We sell automation components from our own web shop, mostly to small machine builders with no service technician to call. They need a two-finger parallel air gripper with a dust cover, to load and unload parts beside grinders and saws. Grit and oil mist ruin open guides there, and worn guides are our commonest return. The gripper rides on a robot or a handling axis, so its size and mass cost payload. It must arrive ready to bolt on and run. Nothing may drop out when the cover is off, and the cover must be replaceable without opening the air chambers.

Customers keep their plates, jaws and switches:
- **Rear face:** a 26 mm centring boss 3 mm high, two M6 screws on opposite corners of a 40 × 22 mm rectangle, and a 4 mm pin near a third corner.
- **Each broad face:** two M6 screws 36 mm apart, 30 mm from the rear. M5 bolts must also pass right through here.
- **One narrow side:** two M6 screws 22 mm apart, 36.5 mm from the rear.
- **Jaws:** two M5 screws along the finger travel, 6 and 18 mm from the fingertip.
- **Air and sensing:** M5 hose fittings and round 4 mm magnetic switches.

| Need | Target or limit |
|---|---|
| Volume | 10,000 a year |
| Factory cost | about €60 |
| Size with cover | 80 × 46 × 115 mm at most |
| Mass | 520 g at most |
| Finger travel | 7 mm each, 14 mm together |
| Force per finger at 0.5 MPa, 20 mm out from the cover | 104 N opening, 65 N closing |
| Air supply | 0.1 to 0.7 MPa; must still move at 0.1 |
| Rate | 180 cycles a minute |
| Repeatability | ±0.01 mm |

**Design reasoning**

**What the forces ask for**

1. **Load cases.** Opening is the harder direction, at 104 N a finger. At 0.7 MPa that becomes 104 × 0.7 / 0.5 = 146 N. The linkage chosen below pushes up to 9 % harder at the ends of travel, so I size the fingers for 160 N, acting 20 mm out from the cover.

**One piston, two fingers**

2. **Drive layout.** I compare three layouts. Each finger needs 107 N, which is 104 N plus 3 N for its own friction and the cover, and the seals take about 10 N.
   - *A piston for each finger.* Each needs a bore of about 17 mm, its own seals, and a pinion to keep the fingers in step. The cost aim rules this out.
   - *One piston with 45° wedges.* At a friction of 0.1 a wedge passes on about 82 %. The bore must then be (2 × 107 / 0.82 + 10) / 0.5 = 542 mm², or 26.3 mm. The next common seal size is 32 mm. With the same walls and cover the gripper would be about 48 mm thick, over the 46 allowed.
   - *One piston with two bell cranks.* At 92 % the bore must be (2 × 107 / 0.92 + 10) / 0.5 = 485 mm², or 24.9 mm. A 25 mm bore just does it, so I take this one.

3. **Which side opens.** Air on the full piston face opens the fingers, because opening needs the greater force. Closing uses the rod side. It needs (2 × 68 / 0.92 + 15) / 0.5 = 326 mm², so the rod may be 14.5 mm at most. I make it 13.9 mm.

4. **Levers.** Both arms are 16 mm, so each finger gets half the piston force. For 7 mm of finger travel a lever swings 12.6° each way and the piston moves 7.2 mm. Both forks ride on one 4 mm needle roller across the rod's tip. Each fork is 2.9 mm thick, half-lapped, so the two lie side by side. One lever shape, turned over, serves both sides and needs one mould.

**Keeping the fingers parallel**

5. **Balls, not a plain slide.** The load acts 31 mm from the lever tip, and the finger's foot is 22 mm long. A plain slide at a friction of 0.1 would lose 2 × 0.1 × 31 / 22 = 28 % of the force and miss the target. Each foot therefore runs on two rows of six 3 mm balls.

6. **No recirculation.** Balls roll half the finger's travel, 3.6 mm with the overrun of point 13. Six of them fill 18 of the 22 mm, which leaves 4 mm free. Return channels and a cage are not needed, which serves the cost aim.

7. **Track form.** Plain round grooves would let a finger rock. Each track is a pointed arch of two 1.6 mm arcs, so a ball bears at four points. The balls are graded 0.002 mm too large, to take up the play for the repeatability target.

8. **Where the lever pushes.** Its ball tip bears 0.8 to 1.3 mm from the level of the ball centres, so the drive hardly tips the finger.

9. **Finger strength.** The weakest section is the 7.6 × 9.6 mm neck under the cover's lip. There 160 N × 22.2 mm / 89.5 mm³ = 40 MPa. Even three times that at the groove's sharp corners, 120 MPa, is under a tenth of the yield of hardened 420 stainless, about 1,300 MPa, which leaves room for fatigue.

10. **Nothing drops out.** A thin plate on each end of the foot shuts in the balls. The two dowels that locate the guide reach 0.8 mm into a groove in each foot, and stop a finger 0.3 mm past open.

**Air, ends of stroke and switches**

11. **Seals.** The seals must not hold the piston at 0.1 MPa, when closing has only 34 N. Lip seals drag about 5 N by estimate. One 20° cone leads the piston seal into the bore and another leads the rod into its seal. The piston seal never touches the mouth of an airway.

12. **Ports.** Both M5 ports sit on the narrow side without mounting threads. They are staggered by 19 mm across and 14.5 mm along, so the fittings clear each other. At full rate the piston averages 45 mm/s, so up to 22 cm³/s passes a 1.6 mm airway, at 11 m/s.

13. **Stops.** A urethane bumper ends the opening stroke, which has the larger piston force. Closing ends metal to metal on the cap's boss. With a boss 0.5 mm high the geometry would give 7.0 mm a finger, and play at fork, shaft and tip (0.04 + 0.03 + 0.03) would leave about 6.9 mm when running empty. The boss is therefore only 0.2 mm high, which lets the piston run 0.3 mm further, 7.5 mm in all. Near closed a finger moves 0.92 mm for each mm of piston, so this adds 0.28 mm.

14. **Sensing.** A ring magnet rides behind the bumper. Two keyhole slots in each broad face take the switches. The wall between slot and cap seat is 1.5 mm, where 0.7 MPa gives 0.7 × 13 / 1.5 = 6 MPa.

**Keeping grit out**

15. **Cover.** Sliding plates would leave a gap round each finger for grit to enter. A one-piece chloroprene cover has a bead in a groove round the body's flange and a lip in each finger's neck. Folds beside each finger let it move. The cover peels off without touching the air side.

**How each piece is made**

- **Body:** 6061 aluminium, a slice of extruded bar, machined, hard anodised, bores polished. A die casting would be cheaper to shape, but its pores could leak into the bore.
- **Piston and cap:** turned 6061, anodised. Piston and rod are one piece.
- **Guide and fingers:** 420 stainless, investment cast, hardened, then ground in the tracks. Casting saves milling the deep channel and the T-shaped fingers from solid.
- **Levers:** 420 stainless, metal injection moulded, hardened, ground only at bore, fork and tip.
- **Lever shafts:** 420 wire, cut, hardened, ground and blackened.
- **Stopper plates:** stamped 304 strip.
- **Bumper, cover, label:** moulded TPU, moulded chloroprene, die-cut PET film.
- **Bought:** seals, O-ring, magnet, circlip, needle roller, balls, p6 dowels, screws.

**Order of assembly**

1. Seat the rod seal in the body.
2. Fit magnet, bumper, roller and seal to the piston, and push it in from the rear. A key pocket in its face holds it at the right angle.
3. Hook each lever over the roller at a slant from the front, swing it up, slide in its shaft and lock that with a set screw.
4. Build the guide unit: fingers with inner plates, balls, outer plates, then dowels.
5. Set the unit on the body so that the lever tips enter the fingers, and fit four M4 screws with threadlocker.
6. Fit the cap with its O-ring, then the circlip.
7. Stretch on the cover and stick the label into its pocket.

No cables run inside. To change the cover, take off the jaws and peel it away. To change the piston seal, take off the guide unit and levers first. Before either job, shut off the air, support any part in the jaws and open the hand vent, because the check valve asked for below keeps the chambers under pressure and the part gripped.

**Check against the brief**

- **Size:** met, 72.2 × 41.5 × 102.7 mm over the cover's mould line and ribs, without the check valve and flow controls. Any of these that ride on the ports must stay within the 80 × 46 × 115 mm too.
- **Mass:** met, 460 g without the check valve and flow controls, which together may weigh 60 g at most.
- **Opening force:** to be tested. It works out at (245 − 10) / 2 × 0.92 − 3 = 105 N at mid-stroke, its lowest. The margin is 1 N and rests on friction allowances, so this is the first thing to test, with the check valve fitted. If it falls short, the levers need a shorter tip arm and the piston a longer stroke.
- **Closing force:** to be tested. It works out at (170 − 15) / 2 × 0.92 − 3 = 68 N at mid-stroke, its lowest.
- **Travel:** not yet shown. The geometry gives 7.28 mm, and 0.10 mm of play leaves 7.18 mm a finger when running empty. The 0.18 mm to spare must cover errors in ring groove, circlip, cap, piston, bumper and bore depth, whose tolerances have yet to be set and added up.
- **Moving at 0.1 MPa, rate, repeatability:** to be tested, the first two through the check valve and flow controls.
- **0.7 MPa:** the finger neck and slot wall worked out above are lightly stressed. Levers, shafts and roller still need their sums, fatigue included. Ball contact, estimated at 2,600 MPa, is to be tested.
- **Mounting, jaws, fittings, switches:** met, except that the M5 through bolts stay open. On the bare face the 0.1 mm label would have to come off before a flat plate is bolted there, so it lies in a pocket 0.2 mm deep. The M5 through holes are only 5.1 mm, because they are also the M6 thread cores, so a host must hold the 36 mm pitch within 0.1 mm. Whether customers' plates do so must be asked of the buyer.
- **Nothing drops out; cover change:** met.
- **Grit, oil mist and guide wear:** not shown. How tightly the cover's lips and bead seal, and how long its folds and the ball tracks last, need an endurance test in grit and oil mist.
- **Ready to bolt on and run:** missed, as long as the check valve and flow controls are not chosen and supplied.
- **Volume:** met by the choice of processes, all of which suit 10,000 a year.
- **Cost:** not costed; this must be done before release, valve and flow controls included. One piston, one lever shape, cast steel parts and loose balls serve it.

Trade-offs, and what they leave open:
- The cover is moulded with the fingers nearly closed, so its folds must take almost all the travel one way.
- The closing stroke has no bumper and relies on outside flow controls. These must come with the gripper, or the cap must get a bumper.
- The dowels sit 1.25 diameters from the nearest edges, a little under the usual 1.5. They locate the guide and catch a loose finger; the four screws carry the load.
- On the side with the mounting threads, only 0.5 mm of metal lies between these and the broad-face threads that they pass. The brief fixes both positions, so a safe tightening torque has to be found by test.
- The grip fades if the air fails. A held part could then fall, so a double pilot-operated check valve with a hand vent must be supplied for the two ports, at some cost in money and mass. It must work at 0.1 MPa and hold back no more than 0.005 MPa, which already takes the 1 N to spare on opening, and how long the grip then lasts past the lip seals is to be tested.

**Open points**
- The model below has no check valve and no flow controls. Still to be worked out are which valve and flow controls keep to the limits on pressure, mass and size given above, and whether they ride on the ports or sit in the hoses.
- Release waits for these parts and for the sums, answers and tests named above.

design.py (build123d, millimetres) builds the pieces and their assembly, and ends with product, the parts list, where each made piece names the folder of its shop programs. Its other words: bodies: what moves as one, the first standing still; joins: how the copies of a body hold; joints: a tree, each at 0 in the pose drawn; flexible: thin and springy; stops: copies that meet at the end of a range; loops: pins that close a linkage; order: each copy with the way it comes from, and how far; show: about six seconds of the product at work; stands: false if it is held, hung or bolted down; mounted: what a wall, door or bench holds; along: threaded on before the wire is fixed; bends: pressed aside as the other moves; part_of: the larger machine; carries: the load of its use; yearly: how many are made in a year; spec: the ratings, loads, sizes and flows of such a product; drives: what moves each axis; tools: tool points with their payload; tolerances: datums, sizes and fits that matter, by piece. Part 1 of 2:

FILE: design.py
"""Two-finger parallel air gripper with dust cover: 25 mm bore, double acting, 14 mm stroke.

One piston turns two bell cranks, which slide two fingers on balls along one guide.
Air behind the piston opens the fingers; air on the rod side closes them.
"""
import functools
from math import asin, cos, degrees, pi, radians, sin, tan

from build123d import *


# ---- Main sizes. A "depth" is measured from the rear face, a "z" from the fingertips.
LENGTH = 102.7
BORE = 25
GAP_CLOSED, GAP_DRAWN, FINGER_STROKE = 19.3, 20.5, 7
FINGER_OVER = 0.28  # the closing stop lets each finger go this far past closed, to make good the play in its lever
PIVOT_X, PIVOT_DEPTH = 16, 50.7
WORK_MPA, TOP_MPA, CYCLES_A_MINUTE = 0.5, 0.7, 180
OPENING_NEWTONS, GRIP_REACH = 104, 20  # rated force of a finger, and where it acts
PITCH = {2: 0.4, 4: 0.7, 5: 0.8, 6: 1.0}  # ISO 261 coarse threads
CORE = {2: 1.6, 4: 3.3, 5: 4.2, 6: 5.1}  # their tap drills; 5.1 also passes an M5 bolt
DRILL_POINT = 140
EDGE = 0.3  # edge break and lead-in

# ---- Body, outside
BODY_W, BODY_T = 52, 33.6
BODY_L = 60.5  # ends under the cover
FLANGE_W, FLANGE_DEPTH, FLANGE_R = 63, 53.1, 0.6
BEAD_DEPTH, BEAD_H, BEAD_IN, BEAD_R = 55, 2, 1, 1.5  # groove for the cover's bead
MOUNT_M, MOUNT_SINK = 6, 6.8
TAP_LEAD = 1.5 * PITCH[MOUNT_M]  # tapped past the 12, 12 and 10 of bolt that the faces take
REAR_HOLES, REAR_THREAD = [(20, -11), (-20, 11)], 12 + TAP_LEAD
FACE_HOLE_X, FACE_HOLE_DEPTH, FACE_THREAD = 18, 30, 12 + TAP_LEAD
SIDE_HOLE_Y, SIDE_HOLE_DEPTH, SIDE_THREAD = 11, 36.5, 10 + TAP_LEAD
MOUNT_RUN_OUT = 1.6  # drilled past the thread
PIN_HOLE_AT, PIN_HOLE_D, PIN_HOLE_L, PIN_HOLE_SINK = (-21.8, -10), 4, 4, 4.6  # takes an ISO 2338 pin of 4
SWITCH_X, SWITCH_Y, SWITCH_D, SWITCH_SINK = 9.6, 13.5, 4.2, 5  # C-slot for round 4 mm cylinder switches
SWITCH_END, SWITCH_BORE_L = 36.5, 38.3  # centre of the slot's round end; length of its round part
SWITCH_NECK, SWITCH_STEP_W, SWITCH_STEP_H, SWITCH_EDGE = 3, 4.6, 0.8, 0.2
PORT_M, PORT_THREAD, PORT_DRILL, PORT_SINK = 5, 5.2, 6.5, 5.6  # M5 x 0.8 air ports, ISO 16030
PORTS = {"open": (9.5, 9.5), "close": (-9.5, 24)}  # y and depth, on the far narrow side
AIRWAY_D, AIRWAY_L = 1.6, 19.5  # from each port into its chamber
LABEL_W, LABEL_L, LABEL_T, LABEL_R, LABEL_DEPTH = 9, 35, 0.1, 1, 26.8
LABEL_SINK, LABEL_AIR = 0.2, 0.25  # its pocket: depth, and room all round; a flat plate clears the label

# ---- Body, inside
RECESS_D, RECESS_L = 26, 3.5  # centring recess 26 H9
RING_GROOVE_D, RING_GROOVE_W, RING_T = 27.2, 1.3, 1.2  # DIN 472 ring for a 26 bore
GASKET_LEAD = (0.3, 0.5)  # leads the cap's gasket over the far edge of the ring groove
CAP_SEAT_DEPTH, BORE_DEPTH = 10.7, 28.2  # the opening airway ends in the cap's seat, which the piston seal passes untouched
SEAL_LEAD = 20  # angle of the cones that lead the seals into the bore and onto the rod, ISO 3601-2
ROD_HOLE, ROD_ROOM_D, ROD_ROOM_DEPTH = 14, 16, 41  # the rod's bearing, and the room ahead whose wall keeps the roller captive
SEAL_W, SEAL_GROOVE_W = 2.8, 3  # pneumatic lip seals on piston and rod
SEAL_LIP_T, SEAL_LIP_PRESS, SEAL_HEEL, SEAL_HEEL_AIR = 0.35, 0.3, 1, 0.1  # only their thin lips touch, bent by 0.3
ROD_GROOVE_D, ROD_GROOVE_DEPTH = 18, 30.2
POCKET_L, POCKET_W, POCKET_H = 48, 6.3, 17.5  # lever pocket
SHAFT_HOLE, SHAFT_SINKS = 5, {-1: 6.6, 1: 5.6}  # the wider lead-in is on the label side
SCREW_M, SCREW_SINK = 4, 4.6
SET_SCREWS, SET_SCREW_L, SET_THREAD = [(PIVOT_X, -8.5), (-PIVOT_X, 8.5)], 6, 8.5
GUIDE_SCREW_X, GUIDE_SCREW_Y, GUIDE_SCREW_L, GUIDE_THREAD, GUIDE_DRILL = 22, 12.7, 12, 7.5, 9.6
DOWEL_D, DOWEL_L = 3, 8  # pins through the guide's web: they locate it, and their tips keep the fingers in
DOWEL_OVER = 0.01  # they are bought in p6 (+0.006 to +0.012)
DOWEL_BAND = [-0.004, 0.002]  # the guide's holes are ground to J6, so that every pin is a press fit
DOWEL_IN_BODY, DOWEL_HOLE_L, DOWEL_TIGHT, DOWEL_EASY = 3.4, 3.5, DOWEL_D, 3.04  # tight in the guide, easy in the body
REAM_STOCK, REAM_RUN_OUT = 0.2, 1  # a blind reamed hole is drilled this much smaller and deeper

# ---- Cap and piston
CAP_D, CAP_T, CAP_RIM, CAP_BOSS_D, CAP_BOSS_H = 25.9, 6.3, 4, 17, 0.2
CAP_NECK_D, CAP_NECK_W, CAP_HOLE_D, CAP_HOLE_X = 18, 1.5, 2, 10.5  # the air runs round the neck and through two holes
GASKET_BORE, GASKET_CORD, CAP_GROOVE_D, CAP_GROOVE_W = 23.5, 1.5, 23.6, 2
PISTON_D, PISTON_LAND, PISTON_GROOVE_D = 24.85, 1, 20
PISTON_LIP = [(-1.25, 0.35), (-0.25, 1.15), (0, 0.9), (-1, 0)]  # one lip of the piston seal: radius from its edge, height from the middle
KEY_L, KEY_W, KEY_H = 12, 6, 4  # pocket in line with the rod's slot, by which the piston is held and clocked as it goes in
HUB_D, HUB_L = 18.9, 3
MAGNET_D, MAGNET_BORE = 24, 19
BUMPER_D, BUMPER_BORE, BUMPER_T, BUMPER_VENT = 22, 13, 1.5, (3, 0.3)
ROD_D, ROD_NOSE, ROD_LEAD, ROD_SLOT_L, ROD_SLOT_LEAD = 13.9, 4.5, 0.6, 11.5, 0.8
ROLLER_D, ROLLER_L, ROLLER_EDGE, ROLLER_AT = 4, 11.8, 0.6, 35.6  # DIN 5402 needle roller
ROLLER_EASY, ROLLER_TIGHT = 4.01, 3.98  # it slips through one cheek, and is pressed onto a floor in the one that lies on the anvil
ROLLER_SINK, ROLLER_RUN_OUT, ROLLER_VENT = 5, 0.5, 1.6
RING_BORE, RING_OFFSET, RING_LUG_D, RING_EYE_D, RING_EYE_AT = 23, 0.7, 3.7, 2, (4, 11)

# ---- Lever and its shaft
ARM = PIVOT_X  # equal arms: each finger gets half of the piston's force
LEVER_T, LEVER_HUB_D, LEVER_HOLE = 6, 9, 5
FORK_T, FORK_STEP, FORK_L, FORK_SLOT, FORK_R = 2.9, 8, 19, 4.04, 1
FORK_ROOT, FORK_RELIEF_D = 14.8, 4.2
SHANK_L, SHANK_W, LEVER_FILLET, LAP_R = 9.5, 6.6, 1.5, 0.8
TIP_D, TIP_FLAT, TIP_NECK = 5.47, 2.5, (5, 3.1)  # ball tip, the flat on its pole, and the cone that carries it
LEVER_ENTRY = 40  # slant at which it is put in
SHAFT_D, SHAFT_L, SHAFT_EDGE = 4.97, 33, 0.3

# ---- Guide
GUIDE_L, GUIDE_W, GUIDE_H, GUIDE_WEB, CHANNEL_W = 63, 33.2, 10.5, 3.3, 13
WINDOW_L, WINDOW_W, WINDOW_R = 15, 7, 2.2
BOLT_HOLE, HEAD_ROOM_D, HEAD_ROOM_H, GUIDE_FILLET = 4.3, 8.1, 4.5, 0.5
BALL_D, BALLS_IN_ROW = 3, 6  # graded to suit the tracks; no cage: a row has 4 free and rolls half of the finger's 7.3
TRACK_Y, TRACK_DROP = 6.15, 7  # a row of balls from the middle and from the guide's back
TRACK_R, CONTACT_ANGLE, PRELOAD = 1.6, 45, 0.002  # gothic arches: each ball bears at four points, and is this much too large for them
TRACK_SINK = 3.8  # lead-in for the balls at the tracks' ends

# ---- Finger
POST_W, POST_T, POST_L, POST_R = 10, 12, 25, 0.8
JAW_M, JAW_SINK, JAW_HOLES = 5, 5.6, (6, 18)
NECK_H, NECK_IN, NECK_R = 2.2, 1.2, 1  # groove for the cover's lip
FOOT_IN, FOOT_OUT, FOOT_Z, FOOT_AIR = -12, 10, 31.7, 0.5
CATCH_W, CATCH_H = 3.6, 1.3  # groove for the dowel's tip; it ends 0.3 past the open position
SOCKET_D, SOCKET_H = 5.5, 4.4  # takes the lever's tip
STOPPER_W, STOPPER_H, STOPPER_T, STOPPER_EAR, STOPPER_R = 11.4, 4, 0.5, 2.2, 0.4
WAIST_H, WAIST_W, WAIST_MOUTH = 3.4, 3, 4.2  # the stopper's waist passes under the dowel's tip, either way up
STOPPER_M, STOPPER_SCREW_Y, STOPPER_SCREW_L, STOPPER_HOLE = 2, 2.3, 3, 2.2
STOPPER_THREAD, STOPPER_DRILL, STOPPER_SINK = 3.3, 4.5, 2.3

# ---- Dust cover
COVER_WALL, COVER_R, COVER_FRONT_R, COVER_RIM_R, COVER_CREASE_R = 0.8, 1.7, 1.3, 1, 1.9
COLLAR_W, COLLAR_T, COLLAR_Z = 65.6, 36.2, 43
BOX_W, BOX_T, BOX_Z = 72, 41.4, 37.6
FRONT_W, FRONT_Z = 70, 25
APEX_X, APEX_Z = 17.8, 39.2  # where each pair of folds meets
PANEL_FLAT_Y, PANEL_BLEND_R, PANEL_ROOT_Z = 8, 25, 30.2  # the panel lies level round its finger
PANEL_SWING, PANEL_LEVEL_X = 6, 19  # toward the long walls it leans in with the finger, about its outer edge
# The cover is moulded as it stands, nearly closed, not at mid-stroke, so each fold is sized for the whole 6.4 outward
FOLDS = [(-0.7, -42, 12.2, (3, 18)), (0.7, 31, 12.2, (-37, 21))]  # start beside the apex, lean, length, flank angles
FOLD_R, FOLD_LIP_R, FOLD_BEND_R = 0.5, 0.7, 1.5  # radii of the valley, its two edges, and its turn into the long wall
FOLD_SIDE_DEPTH, FOLD_APEX_DEPTH = 3, 0.45  # on the long wall a fold grows shallow toward the apex
FOLD_FLANK, FOLD_RUN_OUT = 7, 2
LIP_W, COVER_PLAY = 1.4, 0.2  # rim round each finger; play of lips and bead along z in their grooves
BEAD_GRIP, LIP_GRIP = 0.5, 0.5  # bead and lips are moulded this much a side smaller than their grooves
BROW_Y, BROW_Z, BROW_R, BROW_CORD, BROW_TILT = 19, 36.8, 2.4, 1.2, 62  # the arch in which a pair of folds ends
SEAM_W, SEAM_H = 0.3, 0.12  # the mould's parting line

# ---- Worked out from the above
SIDES = (1, -1)
BODY_FRONT_Z = LENGTH - BODY_L
PIVOT_Z = LENGTH - PIVOT_DEPTH
COVER_TOP_Z = LENGTH - BEAD_DEPTH
TRACK_Z = BODY_FRONT_Z - TRACK_DROP
ARCH_OFFSET = TRACK_R - (BALL_D - PRELOAD) / 2  # from a ball's centre to that of a flank
ARCH_BACK, ARCH_ASIDE = ARCH_OFFSET * cos(radians(CONTACT_ANGLE)), ARCH_OFFSET * sin(radians(CONTACT_ANGLE))
BORE_LEAD_L, ROD_LEAD_L = (rise / tan(radians(SEAL_LEAD)) for rise in ((RECESS_D - BORE) / 2, ROD_LEAD))
DOWEL_X = (POCKET_L + FLANGE_W) / 4  # midway between the lever pocket and the flange's end
DOWELS = [(i * DOWEL_X, 0) for i in SIDES]
CAP_HOLES = [(i * CAP_HOLE_X, 0) for i in SIDES]
FOOT_TOP_Z = BODY_FRONT_Z - GUIDE_WEB - FOOT_AIR
GUIDE_SCREWS = [(i * GUIDE_SCREW_X, j * GUIDE_SCREW_Y) for i in SIDES for j in SIDES]
SWITCHES = [(i * SWITCH_X, j * SWITCH_Y) for i in SIDES for j in SIDES]
SET_DRILL = BODY_L - PIVOT_DEPTH
FINGER_X = (GAP_DRAWN + POST_W) / 2
FINGER_MID_X = (GAP_CLOSED + POST_W + FINGER_STROKE) / 2
FINGER_RANGE = [(GAP_CLOSED - GAP_DRAWN) / 2 - FINGER_OVER, (GAP_CLOSED - GAP_DRAWN) / 2 + FINGER_STROKE]
SOCKET_X = PIVOT_X - FINGER_MID_X
CATCH_X = DOWEL_X - FINGER_X - FINGER_RANGE[1]
LEVER_SWING = degrees(asin(FINGER_STROKE / 2 / ARM))  # from mid-stroke to open
LEVER_CLOSED = degrees(asin((FINGER_STROKE / 2 + FINGER_OVER) / ARM))  # from mid-stroke to the closing stop
LEVER_ANGLE = degrees(asin((FINGER_MID_X - FINGER_X) / ARM))
PISTON_STROKE = PIVOT_X * (tan(radians(LEVER_SWING)) + tan(radians(LEVER_CLOSED)))
ROLLER_Z = PIVOT_Z + PIVOT_X * tan(radians(LEVER_ANGLE))
TO_CLOSED = PIVOT_Z + PIVOT_X * tan(radians(LEVER_CLOSED)) - ROLLER_Z
TO_OPEN = PISTON_STROKE - TO_CLOSED
CAP_Z = LENGTH - RECESS_L - RING_T
PISTON_Z = ROLLER_Z + ROLLER_AT
HEAD_L = 2 * PISTON_LAND + SEAL_GROOVE_W
ROD_START = HEAD_L + HUB_L + BUMPER_T
PISTON_L = ROLLER_AT + ROD_NOSE
ROLLER_FLOOR = (ROD_D + ROLLER_L) / 2
ROW_X = FINGER_X + (FOOT_IN + FOOT_OUT) / 2
BALL_PITCH = (FOOT_OUT - FOOT_IN + BALL_D) / (BALLS_IN_ROW + 1)

UP = (Align.CENTER, Align.CENTER, Align.MIN)
DOWN = (Align.CENTER, Align.CENTER, Align.MAX)


def point_length(d):
    """Length of a drill's point."""
    return d / 2 / tan(radians(DRILL_POINT / 2))


def pilot(d):
    """The stock drill that goes ahead of a reamer."""
    return round(d - REAM_STOCK, 1)


@functools.cache
def hole(d, depth, sink, drill=0, drill_depth=0):
    """A countersunk hole down from z = 0; a smaller drill may go on past it."""
    with BuildPart() as tool:
        Cylinder(d / 2, depth, align=DOWN)
        Cone(d / 2, sink / 2, (sink - d) / 2, align=DOWN)
        if drill:
            add(drilling(drill, drill_depth))
    return tool.part


@functools.cache
def drilling(d, depth):
    """What a twist drill leaves, down from z = 0."""
    with BuildPart() as tool:
        with BuildSketch(Plane.XZ):
            Polygon((0, 0), (0, -depth - point_length(d)), (d / 2, -depth), (d / 2, 0), align=None)
        revolve(axis=Axis.Z)
    return tool.part


def on_face(origin, normal):
    """The place of a hole that enters a face with this outward normal."""
    return Plane(origin, z_dir=normal).location


def make_body():
    """Origin: the middle of the rear face; the fingers lie toward -z."""
    front = Plane.XY.offset(-BODY_L)
    with BuildPart() as body:
        # Block and flange
        Box(BODY_W, BODY_T, FLANGE_DEPTH, align=DOWN)
        chamfer(body.edges().filter_by(Axis.Z) + body.edges().group_by(Axis.Z)[-1], EDGE)
        with BuildSketch(front):
            RectangleRounded(FLANGE_W, BODY_T, FLANGE_R)
        extrude(amount=BODY_L - FLANGE_DEPTH)
        chamfer(body.edges().group_by(Axis.Z)[0], EDGE)
        with BuildSketch(Plane.XY.offset(-BEAD_DEPTH)):
            Rectangle(COLLAR_W, COLLAR_T)
            RectangleRounded(FLANGE_W - 2 * BEAD_IN, BODY_T - 2 * BEAD_IN, BEAD_R, mode=Mode.SUBTRACT)
        extrude(amount=-BEAD_H, mode=Mode.SUBTRACT)
        with BuildSketch(Plane.XZ):  # break the flange's two free edges
            with Locations(*[(i * FLANGE_W / 2, -FLANGE_DEPTH) for i in SIDES]):
                RegularPolygon(EDGE, 4)
        extrude(amount=BODY_T, both=True, mode=Mode.SUBTRACT)

        # Recess, ring groove, cap seat, bore, rod bearing with its seal groove, and rod room
        with BuildSketch(Plane.XZ):
            with BuildLine():
                Polyline(
                    (0, 0), (RECESS_D / 2 + EDGE, 0), (RECESS_D / 2, -EDGE),
                    (RECESS_D / 2, -RECESS_L), (RING_GROOVE_D / 2, -RECESS_L),
                    (RING_GROOVE_D / 2, -RECESS_L - RING_GROOVE_W), (RECESS_D / 2 + GASKET_LEAD[0], -RECESS_L - RING_GROOVE_W),
                    (RECESS_D / 2, -RECESS_L - RING_GROOVE_W - GASKET_LEAD[1]),
                    (RECESS_D / 2, -CAP_SEAT_DEPTH), (BORE / 2, -CAP_SEAT_DEPTH - BORE_LEAD_L),
                    (BORE / 2, -BORE_DEPTH), (ROD_HOLE / 2 + EDGE, -BORE_DEPTH), (ROD_HOLE / 2, -BORE_DEPTH - EDGE),
                    (ROD_HOLE / 2, -ROD_GROOVE_DEPTH), (ROD_GROOVE_D / 2, -ROD_GROOVE_DEPTH),
                    (ROD_GROOVE_D / 2, -ROD_GROOVE_DEPTH - SEAL_GROOVE_W), (ROD_HOLE / 2, -ROD_GROOVE_DEPTH - SEAL_GROOVE_W),
                    (ROD_HOLE / 2, -ROD_ROOM_DEPTH), (ROD_ROOM_D / 2, -ROD_ROOM_DEPTH),
                    (ROD_ROOM_D / 2, -BODY_L), (0, -BODY_L), close=True)
            make_face()
        revolve(axis=Axis.Z, mode=Mode.SUBTRACT)

        # Lever pocket
        with BuildSketch(front):
            SlotOverall(POCKET_L, POCKET_W)
        extrude(amount=POCKET_H, mode=Mode.SUBTRACT)
        chamfer(body.faces().sort_by(Axis.Z)[0].inner_wires()[0].edges(), EDGE)

        # Rear face: mounting threads, pin hole, and the round part of the switch slots
        with Locations(*REAR_HOLES):
            add(hole(MOUNT_M, REAR_THREAD, MOUNT_SINK, CORE[MOUNT_M], REAR_THREAD + MOUNT_RUN_OUT), mode=Mode.SUBTRACT)
        with Locations(PIN_HOLE_AT):
            add(hole(PIN_HOLE_D, PIN_HOLE_L, PIN_HOLE_SINK, pilot(PIN_HOLE_D), PIN_HOLE_L + REAM_RUN_OUT), mode=Mode.SUBTRACT)
        with Locations(*SWITCHES):
            add(hole(SWITCH_D, SWITCH_BORE_L, SWITCH_SINK, SWITCH_D, SWITCH_BORE_L), mode=Mode.SUBTRACT)

        # Broad faces: mouths of the switch slots, mounting threads, and the holes of the lever shafts
        for side in SIDES:
            y, out = side * BODY_T / 2, (0, side, 0)
            with Locations(*[Plane((i * SWITCH_X, y, 0), x_dir=(0, 0, 1), z_dir=out).location for i in SIDES]):
                add(switch_mouth(), mode=Mode.SUBTRACT)
            with Locations(*[on_face((i * FACE_HOLE_X, y, -FACE_HOLE_DEPTH), out) for i in SIDES]):
                add(hole(MOUNT_M, FACE_THREAD, MOUNT_SINK, CORE[MOUNT_M], BODY_T), mode=Mode.SUBTRACT)
            with Locations(*[on_face((i * PIVOT_X, y, -PIVOT_DEPTH), out) for i in SIDES]):
                add(hole(SHAFT_HOLE, BODY_T / 2, SHAFT_SINKS[side]), mode=Mode.SUBTRACT)

        # Pocket for the label, on one broad face
        with BuildSketch(Plane((0, -BODY_T / 2, -LABEL_DEPTH), x_dir=(1, 0, 0), z_dir=(0, -1, 0))):
            RectangleRounded(LABEL_W + 2 * LABEL_AIR, LABEL_L + 2 * LABEL_AIR, LABEL_R + LABEL_AIR)
        extrude(amount=-LABEL_SINK, mode=Mode.SUBTRACT)

        # Narrow sides: mounting threads on one, air ports on the other
        with Locations(*[on_face((-BODY_W / 2, j * SIDE_HOLE_Y, -SIDE_HOLE_DEPTH), (-1, 0, 0)) for j in SIDES]):
            add(hole(MOUNT_M, SIDE_THREAD, MOUNT_SINK, CORE[MOUNT_M], SIDE_THREAD + MOUNT_RUN_OUT), mode=Mode.SUBTRACT)
        with Locations(*[on_face((BODY_W / 2, y, -depth), (1, 0, 0)) for y, depth in PORTS.values()]):
            add(hole(PORT_M, PORT_THREAD, PORT_SINK, CORE[PORT_M], PORT_DRILL), mode=Mode.SUBTRACT)
            add(drilling(AIRWAY_D, AIRWAY_L), mode=Mode.SUBTRACT)

        # Front face: guide screws, set screws and dowels
        for places, tool in (
                (GUIDE_SCREWS, hole(SCREW_M, GUIDE_THREAD, SCREW_SINK, CORE[SCREW_M], GUIDE_DRILL)),
                (SET_SCREWS, hole(SCREW_M, SET_THREAD, SCREW_SINK, CORE[SCREW_M], SET_DRILL)),
                (DOWELS, hole(DOWEL_EASY, DOWEL_HOLE_L, DOWEL_D + 2 * EDGE, pilot(DOWEL_D), DOWEL_HOLE_L + REAM_RUN_OUT))):
            with Locations(*[on_face((x, y, -BODY_L), (0, 0, -1)) for x, y in places]):
                add(tool, mode=Mode.SUBTRACT)
    return body.part


@functools.cache
def switch_mouth():
    """Neck, step and edge break of a switch slot: along x, down from z = 0."""
    with BuildPart() as tool:
        for width, depth, taper in ((SWITCH_NECK, BODY_T / 2 - SWITCH_Y, 0), (SWITCH_STEP_W, SWITCH_STEP_H, 0),
                                    (SWITCH_STEP_W + 2 * SWITCH_EDGE, SWITCH_STEP_H, 45)):
            with BuildSketch():
                SlotCenterToCenter(2 * SWITCH_END, width)
            extrude(amount=depth, dir=(0, 0, -1), taper=taper)
    return tool.part


def make_cap():
    """Origin: the middle of its outer face. Its inner flange rests in the bore's cone, and the boss stops the piston."""
    with BuildPart() as cap:
        Cylinder(CAP_D / 2, CAP_T, align=DOWN)
        chamfer(cap.edges().filter_by(GeomType.CIRCLE), EDGE)
        Cylinder(CAP_BOSS_D / 2, CAP_T + CAP_BOSS_H, align=DOWN)
        for start, width, root in (((CAP_RIM - CAP_GROOVE_W) / 2, CAP_GROOVE_W, CAP_GROOVE_D), (CAP_RIM, CAP_NECK_W, CAP_NECK_D)):
            with BuildSketch(Plane.XY.offset(-start)):  # gasket groove and neck
                Circle(CAP_D)
                Circle(root / 2, mode=Mode.SUBTRACT)
            extrude(amount=-width, mode=Mode.SUBTRACT)
        with BuildSketch(Plane.XY.offset(-CAP_RIM)):
            with Locations(*CAP_HOLES):
                Circle(CAP_HOLE_D / 2)
        extrude(amount=-CAP_T, mode=Mode.SUBTRACT)
    return cap.part


def make_piston():
    """Piston and rod in one. Origin: the middle of its rear face."""
    with BuildPart() as piston:
        Cylinder(PISTON_D / 2, HEAD_L, align=DOWN)
        chamfer(piston.edges().filter_by(GeomType.CIRCLE), EDGE)
        Cylinder(HUB_D / 2, HEAD_L + HUB_L, align=DOWN)
        chamfer(piston.edges().group_by(Axis.Z)[0], EDGE)
        with BuildSketch(Plane.XZ):  # rod, with a shallow lead-in for its seal
            Polygon((0, 0), (0, -PISTON_L), (ROD_D / 2 - ROD_LEAD, -PISTON_L), (ROD_D / 2, ROD_LEAD_L - PISTON_L), (ROD_D / 2, 0), align=None)
        revolve(axis=Axis.Z)
        for start, width, root in ((PISTON_LAND, SEAL_GROOVE_W, PISTON_GROOVE_D), (HEAD_L + HUB_L, BUMPER_T, BUMPER_BORE)):
            with BuildSketch(Plane.XY.offset(-start)):  # grooves for seal and bumper
                Circle(BORE)
                Circle(root / 2, mode=Mode.SUBTRACT)
            extrude(amount=-width, mode=Mode.SUBTRACT)
        with BuildSketch(Plane.YZ):  # slot for the two forks, with its lead-in
            with Locations((0, -PISTON_L)):
                Rectangle(POCKET_W, 2 * ROD_SLOT_L)
                RegularPolygon(POCKET_W / 2 + ROD_SLOT_LEAD, 4)
        extrude(amount=ROD_D, both=True, mode=Mode.SUBTRACT)
        with Locations(on_face((0, -ROD_D / 2, -ROLLER_AT), (0, -1, 0))):  # stepped seat of the roller
            add(hole(ROLLER_EASY, ROD_D / 2, ROLLER_SINK), mode=Mode.SUBTRACT)
            for d, depth in ((ROLLER_TIGHT, ROLLER_FLOOR - ROLLER_RUN_OUT), (pilot(ROLLER_D), ROLLER_FLOOR), (ROLLER_VENT, ROD_D)):
                Cylinder(d / 2, depth, align=DOWN, mode=Mode.SUBTRACT)
        with BuildSketch():  # key pocket
            SlotOverall(KEY_L, KEY_W)
        extrude(amount=-KEY_H, mode=Mode.SUBTRACT)
        chamfer(piston.faces().sort_by(Axis.Z)[-1].inner_wires()[0].edges(), EDGE)
    return piston.part


def make_bumper():
    """Snaps into the rod's neck, keeps the magnet on its hub, and ends the opening stroke."""
    with BuildPart() as bumper:
        Cylinder(BUMPER_D / 2, BUMPER_T, align=UP)
        Hole(BUMPER_BORE / 2)
        with PolarLocations(0, 2, angular_range=180):  # four grooves let the air under it as it lies on the bore's floor
            Box(BORE, *BUMPER_VENT, align=UP, mode=Mode.SUBTRACT)
    return bumper.part


def make_lever(stock=0.0):
    """Bell crank, lying flat. Origin: its pivot; the fork points to -x, the ball tip to -y. Stock is left on tip, bore and fork."""
    with BuildPart() as lever:
        with BuildSketch() as outline:
            Circle(LEVER_HUB_D / 2)
            Rectangle(FORK_L, LEVER_HUB_D, align=(Align.MAX, Align.CENTER))
            Polygon((-LEVER_HUB_D / 2, 0), (-SHANK_W / 2, -SHANK_L), (SHANK_W / 2, -SHANK_L), (LEVER_HUB_D / 2, 0), align=None)
            fillet(outline.vertices().sort_by_distance((-LEVER_HUB_D / 2, -LEVER_HUB_D / 2))[0], LEVER_FILLET)
            fillet(outline.vertices().group_by(Axis.Y)[0], FORK_R / 2)
            with Locations((-FORK_L, 0)):
                SlotCenterToCenter(2 * (FORK_L - FORK_ROOT), FORK_SLOT - 2 * stock, mode=Mode.SUBTRACT)
            with Locations((-FORK_ROOT, 0)):  # run-out for the grinding wheel
                Circle(FORK_RELIEF_D / 2, mode=Mode.SUBTRACT)
            fillet(outline.vertices().group_by(Axis.X)[0], FORK_R)
        extrude(amount=LEVER_T / 2, both=True)
        with Locations(on_face((0, -SHANK_L, 0), (0, -1, 0))):
            Cone(TIP_NECK[0] / 2, TIP_NECK[1] / 2, ARM - SHANK_L, align=UP)
            with Locations((0, 0, ARM - SHANK_L)):
                Sphere(TIP_D / 2 + stock)
        split(bisect_by=Plane.XZ.offset(ARM + TIP_FLAT), keep=Keep.BOTTOM)
        with BuildSketch(Plane.XZ):  # half lap: the two forks lie side by side on the roller
            with Locations((-FORK_STEP, FORK_T - LEVER_T / 2)):
                RectangleRounded(FORK_L, LEVER_T, LAP_R, align=(Align.MAX, Align.MIN))
        extrude(amount=LEVER_HUB_D, both=True, mode=Mode.SUBTRACT)
        for side in SIDES:
            with Locations(on_face((0, 0, side * LEVER_T / 2), (0, 0, side))):
                add(hole(LEVER_HOLE - 2 * stock, LEVER_T, LEVER_HOLE + 2 * EDGE), mode=Mode.SUBTRACT)
    return lever.part


def pin(d, length, edge, align):
    with BuildPart() as part:
        Cylinder(d / 2, length, align=align)
        chamfer(part.edges().filter_by(GeomType.CIRCLE), edge)
    return part.part


def make_lever_shaft():
    return pin(SHAFT_D, SHAFT_L, SHAFT_EDGE, Align.CENTER)


def track(way, stock=0.0):
    """Section of a ball track about the ball's centre: two arcs that meet in a point toward way along x."""
    with BuildSketch() as arch:
        for side, mode in zip(SIDES, (Mode.ADD, Mode.INTERSECT)):
            with Locations((-way * ARCH_BACK, side * ARCH_ASIDE)):
                Circle(TRACK_R - stock, mode=mode)
    return arch.sketch


def guide_channel(length, stock=0.0):
    """The room between the guide's rails, with both tracks; stock is left in the tracks. It only widens toward its ends."""
    with BuildPart() as room:
        with BuildSketch(Plane.YZ):
            with Locations((0, -GUIDE_WEB)):
                RectangleRounded(CHANNEL_W, GUIDE_H, GUIDE_FILLET, align=(Align.CENTER, Align.MAX))
            for j in SIDES:
                with Locations((j * TRACK_Y, -TRACK_DROP)):
                    add(track(j, stock))
        extrude(amount=length / 2, both=True)
        with Locations(*[on_face((i * GUIDE_L / 2, j * TRACK_Y, -TRACK_DROP), (i, 0, 0)) for i in SIDES for j in SIDES]):
            Cone(0, TRACK_SINK / 2, TRACK_SINK / 2, align=DOWN)  # lead-ins for the balls
            Cylinder(TRACK_SINK / 2, (length - GUIDE_L) / 2, align=UP)
    return room.part


def guide_form(stock=0.0):
    """The guide without channel, holes and screw seats; stock is left on its back."""
    with BuildPart() as form:
        with BuildSketch(Plane.XY.offset(-GUIDE_H)):
            Rectangle(GUIDE_L, GUIDE_W)
        extrude(amount=GUIDE_H + stock)
        chamfer(form.edges().group_by(Axis.Z)[0] + form.edges().filter_by(Axis.Z), 2 * EDGE)
        with BuildSketch(Plane.XY.offset(-GUIDE_H)):  # lever windows
            with Locations(*[(i * PIVOT_X, 0) for i in SIDES]):
                RectangleRounded(WINDOW_L, WINDOW_W, WINDOW_R)
        extrude(amount=GUIDE_H + stock, mode=Mode.SUBTRACT)
    return form.part


def make_guide():
    """Channel with a ball track in each wall. Origin: the middle of the face that lies on the body."""
    with BuildPart() as head_room:
        with BuildSketch():
            SlotCenterToCenter(2 * HEAD_ROOM_D, HEAD_ROOM_D, rotation=90)
        extrude(amount=HEAD_ROOM_H)
        fillet(head_room.edges().group_by(Axis.Z)[-1], GUIDE_FILLET)
    with BuildPart() as guide:
        add(guide_form())
        chamfer(guide.edges().group_by(Axis.Z)[-1], EDGE)
        add(guide_channel(2 * GUIDE_L), mode=Mode.SUBTRACT)
        with Locations(*[(i * GUIDE_SCREW_X, j * (GUIDE_SCREW_Y + HEAD_ROOM_D), -GUIDE_H) for i in SIDES for j in SIDES]):
            add(head_room.part, mode=Mode.SUBTRACT)  # seats for the screw heads, open to the sides
        for places, d in ((GUIDE_SCREWS, BOLT_HOLE), (DOWELS, DOWEL_TIGHT)):
            with Locations(*places):
                add(hole(d, GUIDE_H, d + 2 * EDGE), mode=Mode.SUBTRACT)
    return guide.part


def finger_form(stock=0.0):
    """Post, neck and foot with its tracks; stock is left on the two sides, on the foot's ends and in the tracks."""
    with BuildPart() as form:
        with BuildSketch(Plane.XZ) as outline:
            Rectangle(POST_W, FOOT_Z, align=(Align.CENTER, Align.MIN))
            with Locations((FOOT_IN - stock, FOOT_Z)):
                Rectangle(FOOT_OUT - FOOT_IN + 2 * stock, FOOT_TOP_Z - FOOT_Z, align=Align.MIN)
            fillet([v for v in outline.vertices() if abs(v.X) < POST_T / 2], POST_R)
        extrude(amount=POST_T / 2 + stock, both=True)
        chamfer(form.faces().filter_by(Axis.Y).edges(), EDGE + stock)
        with BuildSketch(Plane.XY.offset(POST_L)):
            Rectangle(2 * POST_W, 2 * POST_T)
            RectangleRounded(POST_W - 2 * NECK_IN, POST_T - 2 * NECK_IN, NECK_R, mode=Mode.SUBTRACT)
        extrude(amount=NECK_H, mode=Mode.SUBTRACT)
        with BuildSketch(Plane.YZ):
            for j in SIDES:
                with Locations((j * TRACK_Y, TRACK_Z)):
                    add(track(-j, stock))
                    with Locations((j * (ARCH_BACK + TRACK_R), 0)):  # its mouth stays open through the stock
                        Rectangle(2 * TRACK_R, 2 * (TRACK_R - ARCH_ASIDE - stock))
        extrude(amount=GUIDE_L / 2, both=True, mode=Mode.SUBTRACT)
    return form.part


def make_finger():
    """Origin: the middle of its tip; +x is outward."""
    with BuildPart() as finger:
        add(finger_form())
        with Locations((SOCKET_X, 0, FOOT_TOP_Z)):
            add(hole(SOCKET_D, SOCKET_H, SOCKET_D + 2 * EDGE, pilot(SOCKET_D), SOCKET_H + REAM_RUN_OUT), mode=Mode.SUBTRACT)
        with BuildSketch(Plane.XY.offset(FOOT_TOP_Z)):  # catch groove
            with Locations((FOOT_OUT, 0)):
                SlotCenterToCenter(2 * (FOOT_OUT - CATCH_X), CATCH_W)
        extrude(amount=-CATCH_H, mode=Mode.SUBTRACT)
        with Locations(*[on_face((FOOT_OUT, j * TRACK_Y, TRACK_Z), (1, 0, 0)) for j in SIDES]):
            Cone(0, TRACK_SINK / 2, TRACK_SINK / 2, align=DOWN, mode=Mode.SUBTRACT)  # lead-ins at the end where the balls go in
        for side, end in zip(SIDES, (FOOT_OUT, FOOT_IN)):
            with Locations(*[on_face((side * POST_W / 2, 0, z), (side, 0, 0)) for z in JAW_HOLES]):
                add(hole(JAW_M, POST_W, JAW_SINK), mode=Mode.SUBTRACT)
            with Locations(*[on_face((end, j * STOPPER_SCREW_Y, TRACK_Z), (side, 0, 0)) for j in SIDES]):
                add(hole(STOPPER_M, STOPPER_THREAD, STOPPER_SINK, CORE[STOPPER_M], STOPPER_DRILL), mode=Mode.SUBTRACT)
    return finger.part


def make_stopper():
    """Plate on each end of a finger's foot; its ears close the two tracks. It lies flat, ears along x."""
    with BuildPart() as stopper:
        with BuildSketch() as outline:
            Rectangle(STOPPER_W, STOPPER_H)
            SlotCenterToCenter(2 * TRACK_Y, STOPPER_EAR)
            with PolarLocations(0, 2):  # waist
                Polygon((-WAIST_W / 2, WAIST_H / 2), (WAIST_W / 2, WAIST_H / 2),
                        (WAIST_MOUTH / 2, STOPPER_H / 2), (-WAIST_MOUTH / 2, STOPPER_H / 2), align=None, mode=Mode.SUBTRACT)
            fillet([v for v in outline.vertices() if abs(v.X) < POST_T / 2], STOPPER_R)
            with Locations(*[(j * STOPPER_SCREW_Y, 0) for j in SIDES]):
                Circle(STOPPER_HOLE / 2, mode=Mode.SUBTRACT)
        extrude(amount=STOPPER_T)
    return stopper.part


def fold(x, lean, reach, flanks, inset):
    """Half a fold of the cover: a round-bottomed V, swept across the front and up one long wall."""
    along, across = Vector(0, 0, -1).rotate(Axis.Y, -lean), Vector(1, 0, 0).rotate(Axis.Y, -lean)
    apex = Vector(APEX_X + x, 0, APEX_Z)
    slope = (FOLD_SIDE_DEPTH - FOLD_APEX_DEPTH) / reach
    with BuildPart() as tool:
        with BuildLine(Plane(apex, x_dir=along, z_dir=across)) as valley:
            FilletPolyline((reach, 0), (reach, BOX_T / 2 - FOLD_SIDE_DEPTH),
                           (-FOLD_RUN_OUT, BOX_T / 2 - FOLD_APEX_DEPTH + slope * FOLD_RUN_OUT), radius=FOLD_BEND_R)
        with BuildSketch(Plane(apex + along * (reach + FOLD_R), x_dir=along, z_dir=(0, -1, 0))):
            Polygon((0, 0), *[(FOLD_FLANK, FOLD_FLANK * tan(radians(angle))) for angle in flanks], align=None)
            offset(amount=FOLD_R + inset)
        sweep(path=valley.wire())
    return tool.part


@functools.cache
def cover_form(inset=0.0):
    """The cover as a full solid; with the wall as inset, the room inside it. The inner folds hold 9 of slack, and the outer ones stand open."""
    levels = [(FRONT_Z + inset, FRONT_W, BOX_T), (BOX_Z - inset / 4, BOX_W, BOX_T),
              (COLLAR_Z - inset / 4, COLLAR_W, COLLAR_T), (COVER_TOP_Z, COLLAR_W, COLLAR_T)]
    with BuildPart() as form:
        # One quarter of collar, slope and box
        for plane, size, way, mode in ((Plane.XZ, 1, -1, Mode.ADD), (Plane.YZ, 2, 1, Mode.INTERSECT)):
            with BuildSketch(plane) as side:
                Polygon((0, FRONT_Z + inset), *[(level[size] / 2 - inset, level[0]) for level in levels], (0, COVER_TOP_Z), align=None)
                fillet(side.vertices().group_by(Axis.Y)[2], COVER_CREASE_R + inset)
                fillet(side.vertices().group_by(Axis.Y)[1], COVER_CREASE_R - inset)
            extrude(amount=way * BOX_W, mode=mode)
        fillet([e for e in form.edges() if all(v.X > APEX_X and v.Y > POST_T for v in e.vertices())], COVER_R - inset)
        fillet([e for e in form.edges().group_by(Axis.Z)[0] if min(e.center().X, e.center().Y) > EDGE], COVER_FRONT_R - inset)

        # The three-cornered panel round the finger
        with BuildPart(mode=Mode.PRIVATE) as wedge:
            with BuildSketch(Plane.XZ):
                inner, outer = ([(APEX_X + x + (APEX_Z - z) * tan(radians(lean)), z) for z in (PANEL_ROOT_Z, 0)] for x, lean, *_ in FOLDS)
                Polygon(*inner, *outer[::-1], align=None)
            extrude(amount=-BOX_T)
        with BuildPart(mode=Mode.PRIVATE) as swung:
            for x in (0, BOX_W / 2):
                y, z, rise = BOX_T / 2 - inset, FRONT_Z + inset, (PANEL_LEVEL_X - x) * tan(radians(PANEL_SWING))
                with BuildSketch(Plane.YZ.offset(x)) as panel:
                    Polygon((0, z), (PANEL_FLAT_Y, z), (y, z + rise), (y, APEX_Z), (0, APEX_Z), align=None)
                    fillet(panel.vertices().sort_by_distance((y, z + rise))[0], COVER_FRONT_R - inset)
                    fillet(panel.vertices().sort_by_distance((PANEL_FLAT_Y, z))[0], PANEL_BLEND_R)
            loft(ruled=True)
            add(wedge.part, mode=Mode.INTERSECT)
        add(wedge.part, mode=Mode.SUBTRACT)
        add(swung.part)
        for sizes in FOLDS:
            add(fold(*sizes, inset), mode=Mode.SUBTRACT)
            if not inset:
                fillet([e for e in form.edges(Select.NEW) if e.center().Y > EDGE], FOLD_LIP_R)
        if not inset:
            fillet([e for e in form.edges().group_by(Axis.Z)[-1] if min(e.center().X, e.center().Y) > EDGE], COVER_RIM_R)
        mirror(about=Plane.XZ)
        mirror(about=Plane.YZ)
    return form.part


@functools.cache
def cover_skin():
    """The outside of the cover with its mould line and brows."""
    with BuildPart() as skin:
        add(cover_form())
        parting = section(section_by=Plane.XZ, mode=Mode.PRIVATE)
        with BuildSketch(Plane.XZ):
            add(Plane.XZ.to_local_coords(parting.face()))
            offset(amount=SEAM_H)
            Rectangle(2 * BOX_W, 2 * (COVER_TOP_Z - EDGE), mode=Mode.INTERSECT)
        extrude(amount=SEAM_W / 2, both=True)
        with Locations(*[Pos(i * APEX_X, j * BROW_Y, BROW_Z) * Rot(j * BROW_TILT, 0, 0) for i in SIDES for j in SIDES]):
            Torus(BROW_R, BROW_CORD / 2)
    return skin.part


@functools.cache
def cover_room():
    """The inside of the cover: it leaves a bead for the body's groove and a lip for each finger's."""
    fingers = [(i * FINGER_X, 0) for i in SIDES]
    with BuildPart() as room:
        add(cover_form(COVER_WALL))
        with BuildSketch(Plane.XY.offset(COVER_TOP_Z)):
            Rectangle(BOX_W, BOX_T)
            RectangleRounded(FLANGE_W - 2 * (BEAD_IN + BEAD_GRIP), BODY_T - 2 * (BEAD_IN + BEAD_GRIP), BEAD_R - BEAD_GRIP, mode=Mode.SUBTRACT)
        extrude(amount=COVER_PLAY - BEAD_H, mode=Mode.SUBTRACT)
        for rim, mode in ((LIP_W, Mode.SUBTRACT), (-LIP_GRIP, Mode.ADD)):
            with BuildSketch(Plane.XY.offset(POST_L + NECK_H - COVER_PLAY)):
                with Locations(*fingers):
                    RectangleRounded(POST_W + 2 * (rim - NECK_IN), POST_T + 2 * (rim - NECK_IN), NECK_R + rim)
            extrude(amount=-2 * NECK_H, mode=mode)
    return room.part


def make_dust_cover():
    """Origin: on the bore's axis, level with the fingertips."""
    with BuildPart() as cover:
        add(cover_skin())
        add(cover_room(), mode=Mode.SUBTRACT)
    return cover.part


def make_label():
    """Self-adhesive film, without its print."""
    with BuildPart() as label:
        with BuildSketch():
            RectangleRounded(LABEL_W, LABEL_L, LABEL_R)
        extrude(amount=LABEL_T)
    return label.part


# ---- Bought parts

def make_piston_seal():
    """Double-acting: from a heel on the groove's floor, one lip leans toward each chamber. Drawn free."""
    root, tip, half = PISTON_GROOVE_D / 2, BORE / 2 + SEAL_LIP_PRESS, SEAL_W / 2
    with BuildPart() as seal:
        with BuildSketch(Plane.XZ):
            side = [(root, half), (root + SEAL_HEEL, half), (root + SEAL_HEEL, SEAL_LIP_T), *[(tip + r, z) for r, z in PISTON_LIP]]
            Polygon(*[(r, -z) for r, z in side[:-1]], *side[::-1], align=None)
        revolve(axis=Axis.Z)
    return seal.part

def make_rod_seal():
    """U-cup, open toward the pressure at +z. Drawn free."""
    middle, gland, half = (ROD_GROOVE_D + ROD_D) / 4, (ROD_GROOVE_D - ROD_D) / 4, SEAL_W / 2
    with BuildPart() as seal:
        with BuildSketch(Plane.XZ):
            side = [(gland - SEAL_HEEL_AIR, -half), (gland - SEAL_HEEL_AIR, SEAL_HEEL - half), (gland + SEAL_LIP_PRESS, half - SEAL_LIP_T / 2),
                    (gland + SEAL_LIP_PRESS - SEAL_LIP_T, half), (SEAL_LIP_T, SEAL_HEEL - half)]
            Polygon(*[(middle + r, z) for r, z in side], *[(middle - r, z) for r, z in side[::-1]], align=None)
        revolve(axis=Axis.Z)
    return seal.part


def make_cap_gasket():
    with BuildPart() as ring:
        Torus((GASKET_BORE + GASKET_CORD) / 2, GASKET_CORD / 2)
    return ring.part


def make_magnet():
    with BuildPart() as magnet:
        Cylinder(MAGNET_D / 2, HUB_L, align=UP)
        Hole(MAGNET_BORE / 2)
    return magnet.part


def make_retaining_ring():
    """DIN 472 ring as it sits in its groove."""
    eyes = [(i * RING_EYE_AT[0], RING_EYE_AT[1]) for i in SIDES]
    with BuildPart() as ring:
        with BuildSketch():
            Circle(RING_GROOVE_D / 2)
            with Locations((0, RING_OFFSET)):
                Circle(RING_BORE / 2, mode=Mode.SUBTRACT)
            Rectangle(2 * RING_EYE_AT[0], RING_GROOVE_D, align=(Align.CENTER, Align.MIN), mode=Mode.SUBTRACT)
            with Locations(*eyes):
                Circle(RING_LUG_D / 2)
                Circle(RING_EYE_D / 2, mode=Mode.SUBTRACT)
        extrude(amount=RING_T)
    return ring.part


def make_needle_roller():
    return pin(ROLLER_D, ROLLER_L, ROLLER_EDGE, Align.CENTER)


def make_dowel():
    return pin(DOWEL_D + DOWEL_OVER, DOWEL_L, EDGE, UP)


def make_ball():
    with BuildPart() as ball:
        Sphere(BALL_D / 2)
    return ball.part


def screw(d, length, head_d=0, head_h=0, head_r=0, key=0, cross=None):
    """Shank down from z = 0, with a hexagon socket or a cross recess."""
    with BuildPart() as part:
        Cylinder(d / 2, length, align=DOWN)
        chamfer(part.edges().sort_by(Axis.Z)[0], 0.12 * d)
        if head_d:
            Cylinder(head_d / 2, head_h, align=UP)
            fillet(part.edges().sort_by(Axis.Z)[-1], head_r)
        with BuildSketch(Plane.XY.offset(head_h)):
            if cross:
                Rectangle(*cross)
                Rectangle(*cross, rotation=90)
            else:
                RegularPolygon(key / 2, 6, major_radius=False)
        extrude(amount=-d / 2, mode=Mode.SUBTRACT)
    return part.part


def make_guide_screw():
    return screw(SCREW_M, GUIDE_SCREW_L, head_d=7, head_h=4, head_r=0.4, key=3)


def make_set_screw():
    return screw(SCREW_M, SET_SCREW_L, key=2)


def make_stopper_screw():
    return screw(STOPPER_M, STOPPER_SCREW_L, head_d=4, head_h=1.6, head_r=0.8, cross=(2, 0.5))


# The right half lies toward +x; the left half is the same pieces, turned half round the bore.
HALVES = [Rot(0, 0, 0), Rot(0, 0, 180)]
STOPPER_PLACES = [half * Plane((FINGER_X + end, 0, TRACK_Z), x_dir=(0, 1, 0), z_dir=(way, 0, 0)).location
                  for half in HALVES for end, way in ((FOOT_IN, -1), (FOOT_OUT, 1))]
BALL_PLACES = [half * Pos(ROW_X + (k - (BALLS_IN_ROW - 1) / 2) * BALL_PITCH, j * TRACK_Y, TRACK_Z)
               for half in HALVES for k in range(BALLS_IN_ROW) for j in SIDES]

if __name__ == "__main__":
    lever, shaft, finger, stopper = make_lever(), make_lever_shaft(), make_finger(), make_stopper()
    ball, dowel = make_ball(), make_dowel()
    guide_screw, set_screw, stopper_screw = make_guide_screw(), make_set_screw(), make_stopper_screw()
    assembly = Compound(children=[
        Pos(0, 0, LENGTH) * make_body(),  # Body-1
        Pos(0, LABEL_SINK - BODY_T / 2, LENGTH - LABEL_DEPTH) * Rot(90, 0, 0) * make_label(),  # Label-1
        Pos(0, 0, CAP_Z) * make_cap(),  # Cap-1
        Pos(0, 0, CAP_Z - CAP_RIM / 2) * make_cap_gasket(),  # Cap gasket-1
        Pos(0, 0, CAP_Z) * make_retaining_ring(),  # Retaining ring-1
        Pos(0, 0, LENGTH - ROD_GROOVE_DEPTH - SEAL_GROOVE_W / 2) * make_rod_seal(),  # Rod seal-1
        Pos(0, 0, PISTON_Z) * make_piston(),  # Piston-1
        Pos(0, 0, PISTON_Z - HEAD_L / 2) * make_piston_seal(),  # Piston seal-1
        Pos(0, 0, PISTON_Z - HEAD_L - HUB_L) * make_magnet(),  # Magnet-1
        Pos(0, 0, PISTON_Z - ROD_START) * make_bumper(),  # Bumper-1
        Pos(0, 0, ROLLER_Z) * Rot(90, 0, 0) * make_needle_roller(),  # Needle roller-1
        *[half * Pos(PIVOT_X, 0, PIVOT_Z) * Rot(0, LEVER_ANGLE, 0) * Rot(90, 0, 0) * lever for half in HALVES],  # Lever
        *[half * Pos(PIVOT_X, 0, PIVOT_Z) * Rot(90, 0, 0) * shaft for half in HALVES],  # Lever shaft
        *[Pos(x, y, PIVOT_Z - SHAFT_D / 2 - SET_SCREW_L) * Rot(180, 0, 0) * set_screw for x, y in SET_SCREWS],  # Set screw
        *[Pos(x, y, BODY_FRONT_Z + DOWEL_IN_BODY - DOWEL_L) * dowel for x, y in DOWELS],  # Dowel
        Pos(0, 0, BODY_FRONT_Z) * make_guide(),  # Guide-1
        *[Pos(x, y, BODY_FRONT_Z - GUIDE_H + HEAD_ROOM_H) * Rot(180, 0, 0) * guide_screw for x, y in GUIDE_SCREWS],  # Guide screw
        *[half * Pos(FINGER_X, 0, 0) * finger for half in HALVES],  # Finger
        *[place * ball for place in BALL_PLACES],  # Ball
        *[place * stopper for place in STOPPER_PLACES],  # Stopper
        *[place * Pos(j * STOPPER_SCREW_Y, 0, STOPPER_T) * stopper_screw for place in STOPPER_PLACES for j in SIDES],  # Stopper screw
        Location() * make_dust_cover(),  # Dust cover-1
    ])


def copies(name, first, count):
    return [f"{name}-{k}" for k in range(first, first + count)]


def balls(n):
    """The two rows of finger n, innermost first."""
    return copies("Ball", 2 * BALLS_IN_ROW * (n - 1) + 1, 2 * BALLS_IN_ROW)


def finger_steps(n, side, way):
    """A finger with its inner stopper slides into the guide; the balls follow, and the outer stopper shuts them in."""
    inward, outward = [-way, 0, 0], [way, 0, 0]
    return [
        {"group": f"{side} finger", "steps": [
            {"put": [f"Finger-{n}"]},
            {"put": [f"Stopper-{2 * n - 1}"], "from": inward, "travel": 10},
            {"put": copies("Stopper screw", 4 * n - 3, 2), "from": inward, "travel": 10}]},
        {"put": [f"@{side} finger"], "from": outward, "travel": 40},
        *[{"put": balls(n)[2 * k:2 * k + 2], "from": outward, "travel": 30} for k in range(BALLS_IN_ROW)],
        {"put": [f"Stopper-{2 * n}"], "from": outward, "travel": 15},
        {"put": copies("Stopper screw", 4 * n - 1, 2), "from": outward, "travel": 15}]


def lever_step(n, way):
    """The fork is hooked over the roller at a slant, then the hub is swung up into the pocket."""
    slant = radians(LEVER_ANGLE + LEVER_ENTRY)
    return {"put": [f"Lever-{n}"], "turn": {"at": [0, 0, ROLLER_Z], "axis": [0, way, 0], "angle": LEVER_ENTRY},
            "from": [way * cos(slant), 0, -sin(slant)], "travel": 35}


HANDS = [(1, "right", 1), (2, "left", -1)]
BORE_AREA = pi * BORE ** 2 / 4
GRIP_POINT = [0, 0, POST_L - GRIP_REACH]

# Air, 0.1 to 0.7 MPa from an outside 5/2 valve, is the only supply: there is no cable, board, brake or encoder.
product = {
    "name": "Parallel air gripper with dust cover, 25 mm bore",
    "yearly": 10000,
    "pieces": {
        "Body": {"folder": "body", "material": "aluminium 6061-T6", "finish": "#d6d6c8 anodised aluminium"},
        "Cap": {"folder": "cap", "material": "aluminium 6061-T6", "finish": "anodised aluminium"},
        "Piston": {"folder": "piston", "material": "aluminium 6061-T6", "finish": "anodised aluminium"},
        "Bumper": {"folder": "bumper", "material": "TPU", "finish": "#c9a24a plastic"},
        "Lever": {"folder": "lever", "material": "stainless steel 420", "finish": "stainless steel"},
        "Lever shaft": {"folder": "lever_shaft", "material": "stainless steel 420", "finish": "blackened steel"},
        "Guide": {"folder": "guide", "material": "stainless steel 420", "finish": "stainless steel"},
        "Finger": {"folder": "finger", "material": "stainless steel 420", "finish": "#b3ada7 stainless steel"},
        "Stopper": {"folder": "stopper", "material": "stainless steel 304", "finish": "stainless steel"},
        "Dust cover": {"folder": "dust_cover", "material": "rubber CR", "finish": "black rubber"},
        "Label": {"folder": "label", "material": "PET", "finish": "#c4c4c8 plastic"},
        "Piston seal": {"bought": f"pneumatic piston lip seal, double-acting, {BORE} x {PISTON_GROOVE_D} x {SEAL_W}, NBR 70", "material": "rubber NBR", "finish": "black rubber", "grams": 0.4},
        "Rod seal": {"bought": f"pneumatic rod lip seal, U-cup, {ROD_HOLE} x {ROD_GROOVE_D} x {SEAL_W}, NBR 70", "material": "rubber NBR", "finish": "black rubber", "grams": 0.2},
        "Cap gasket": {"bought": f"ORING {GASKET_BORE}x{GASKET_CORD}", "material": "rubber NBR"},
        "Magnet": {"bought": f"rubber-bonded ferrite ring magnet {MAGNET_D} x {MAGNET_BORE} x {HUB_L}", "material": "rubber NBR", "finish": "#4a3f3a plastic", "grams": 1.9},
        "Retaining ring": {"bought": f"internal circlip DIN 472 {RECESS_D} x {RING_T}, nickel plated", "material": "spring steel", "finish": "nickel", "grams": 1.6, "flexible": True},
        "Needle roller": {"bought": f"needle roller DIN 5402 {ROLLER_D} x {ROLLER_L}", "material": "bearing steel 100Cr6", "finish": "steel", "grams": 1.2},
        "Ball": {"bought": f"BALL {BALL_D}"},
        "Dowel": {"bought": f"dowel pin {DOWEL_D} p6 x {DOWEL_L}, stainless", "material": "stainless steel 304", "finish": "stainless steel", "grams": 0.4},  # ends and length as ISO 2338
        "Guide screw": {"bought": f"ISO4762 M{SCREW_M}x{GUIDE_SCREW_L}"},
        "Set screw": {"bought": f"ISO4026 M{SCREW_M}x{SET_SCREW_L}"},
        "Stopper screw": {"bought": f"ISO7045 M{STOPPER_M}x{STOPPER_SCREW_L}"},
    },
    "tolerances": {"Guide": {"features": [{"at": [x, y, -GUIDE_WEB / 2], "size": DOWEL_BAND} for x, y in DOWELS]}},
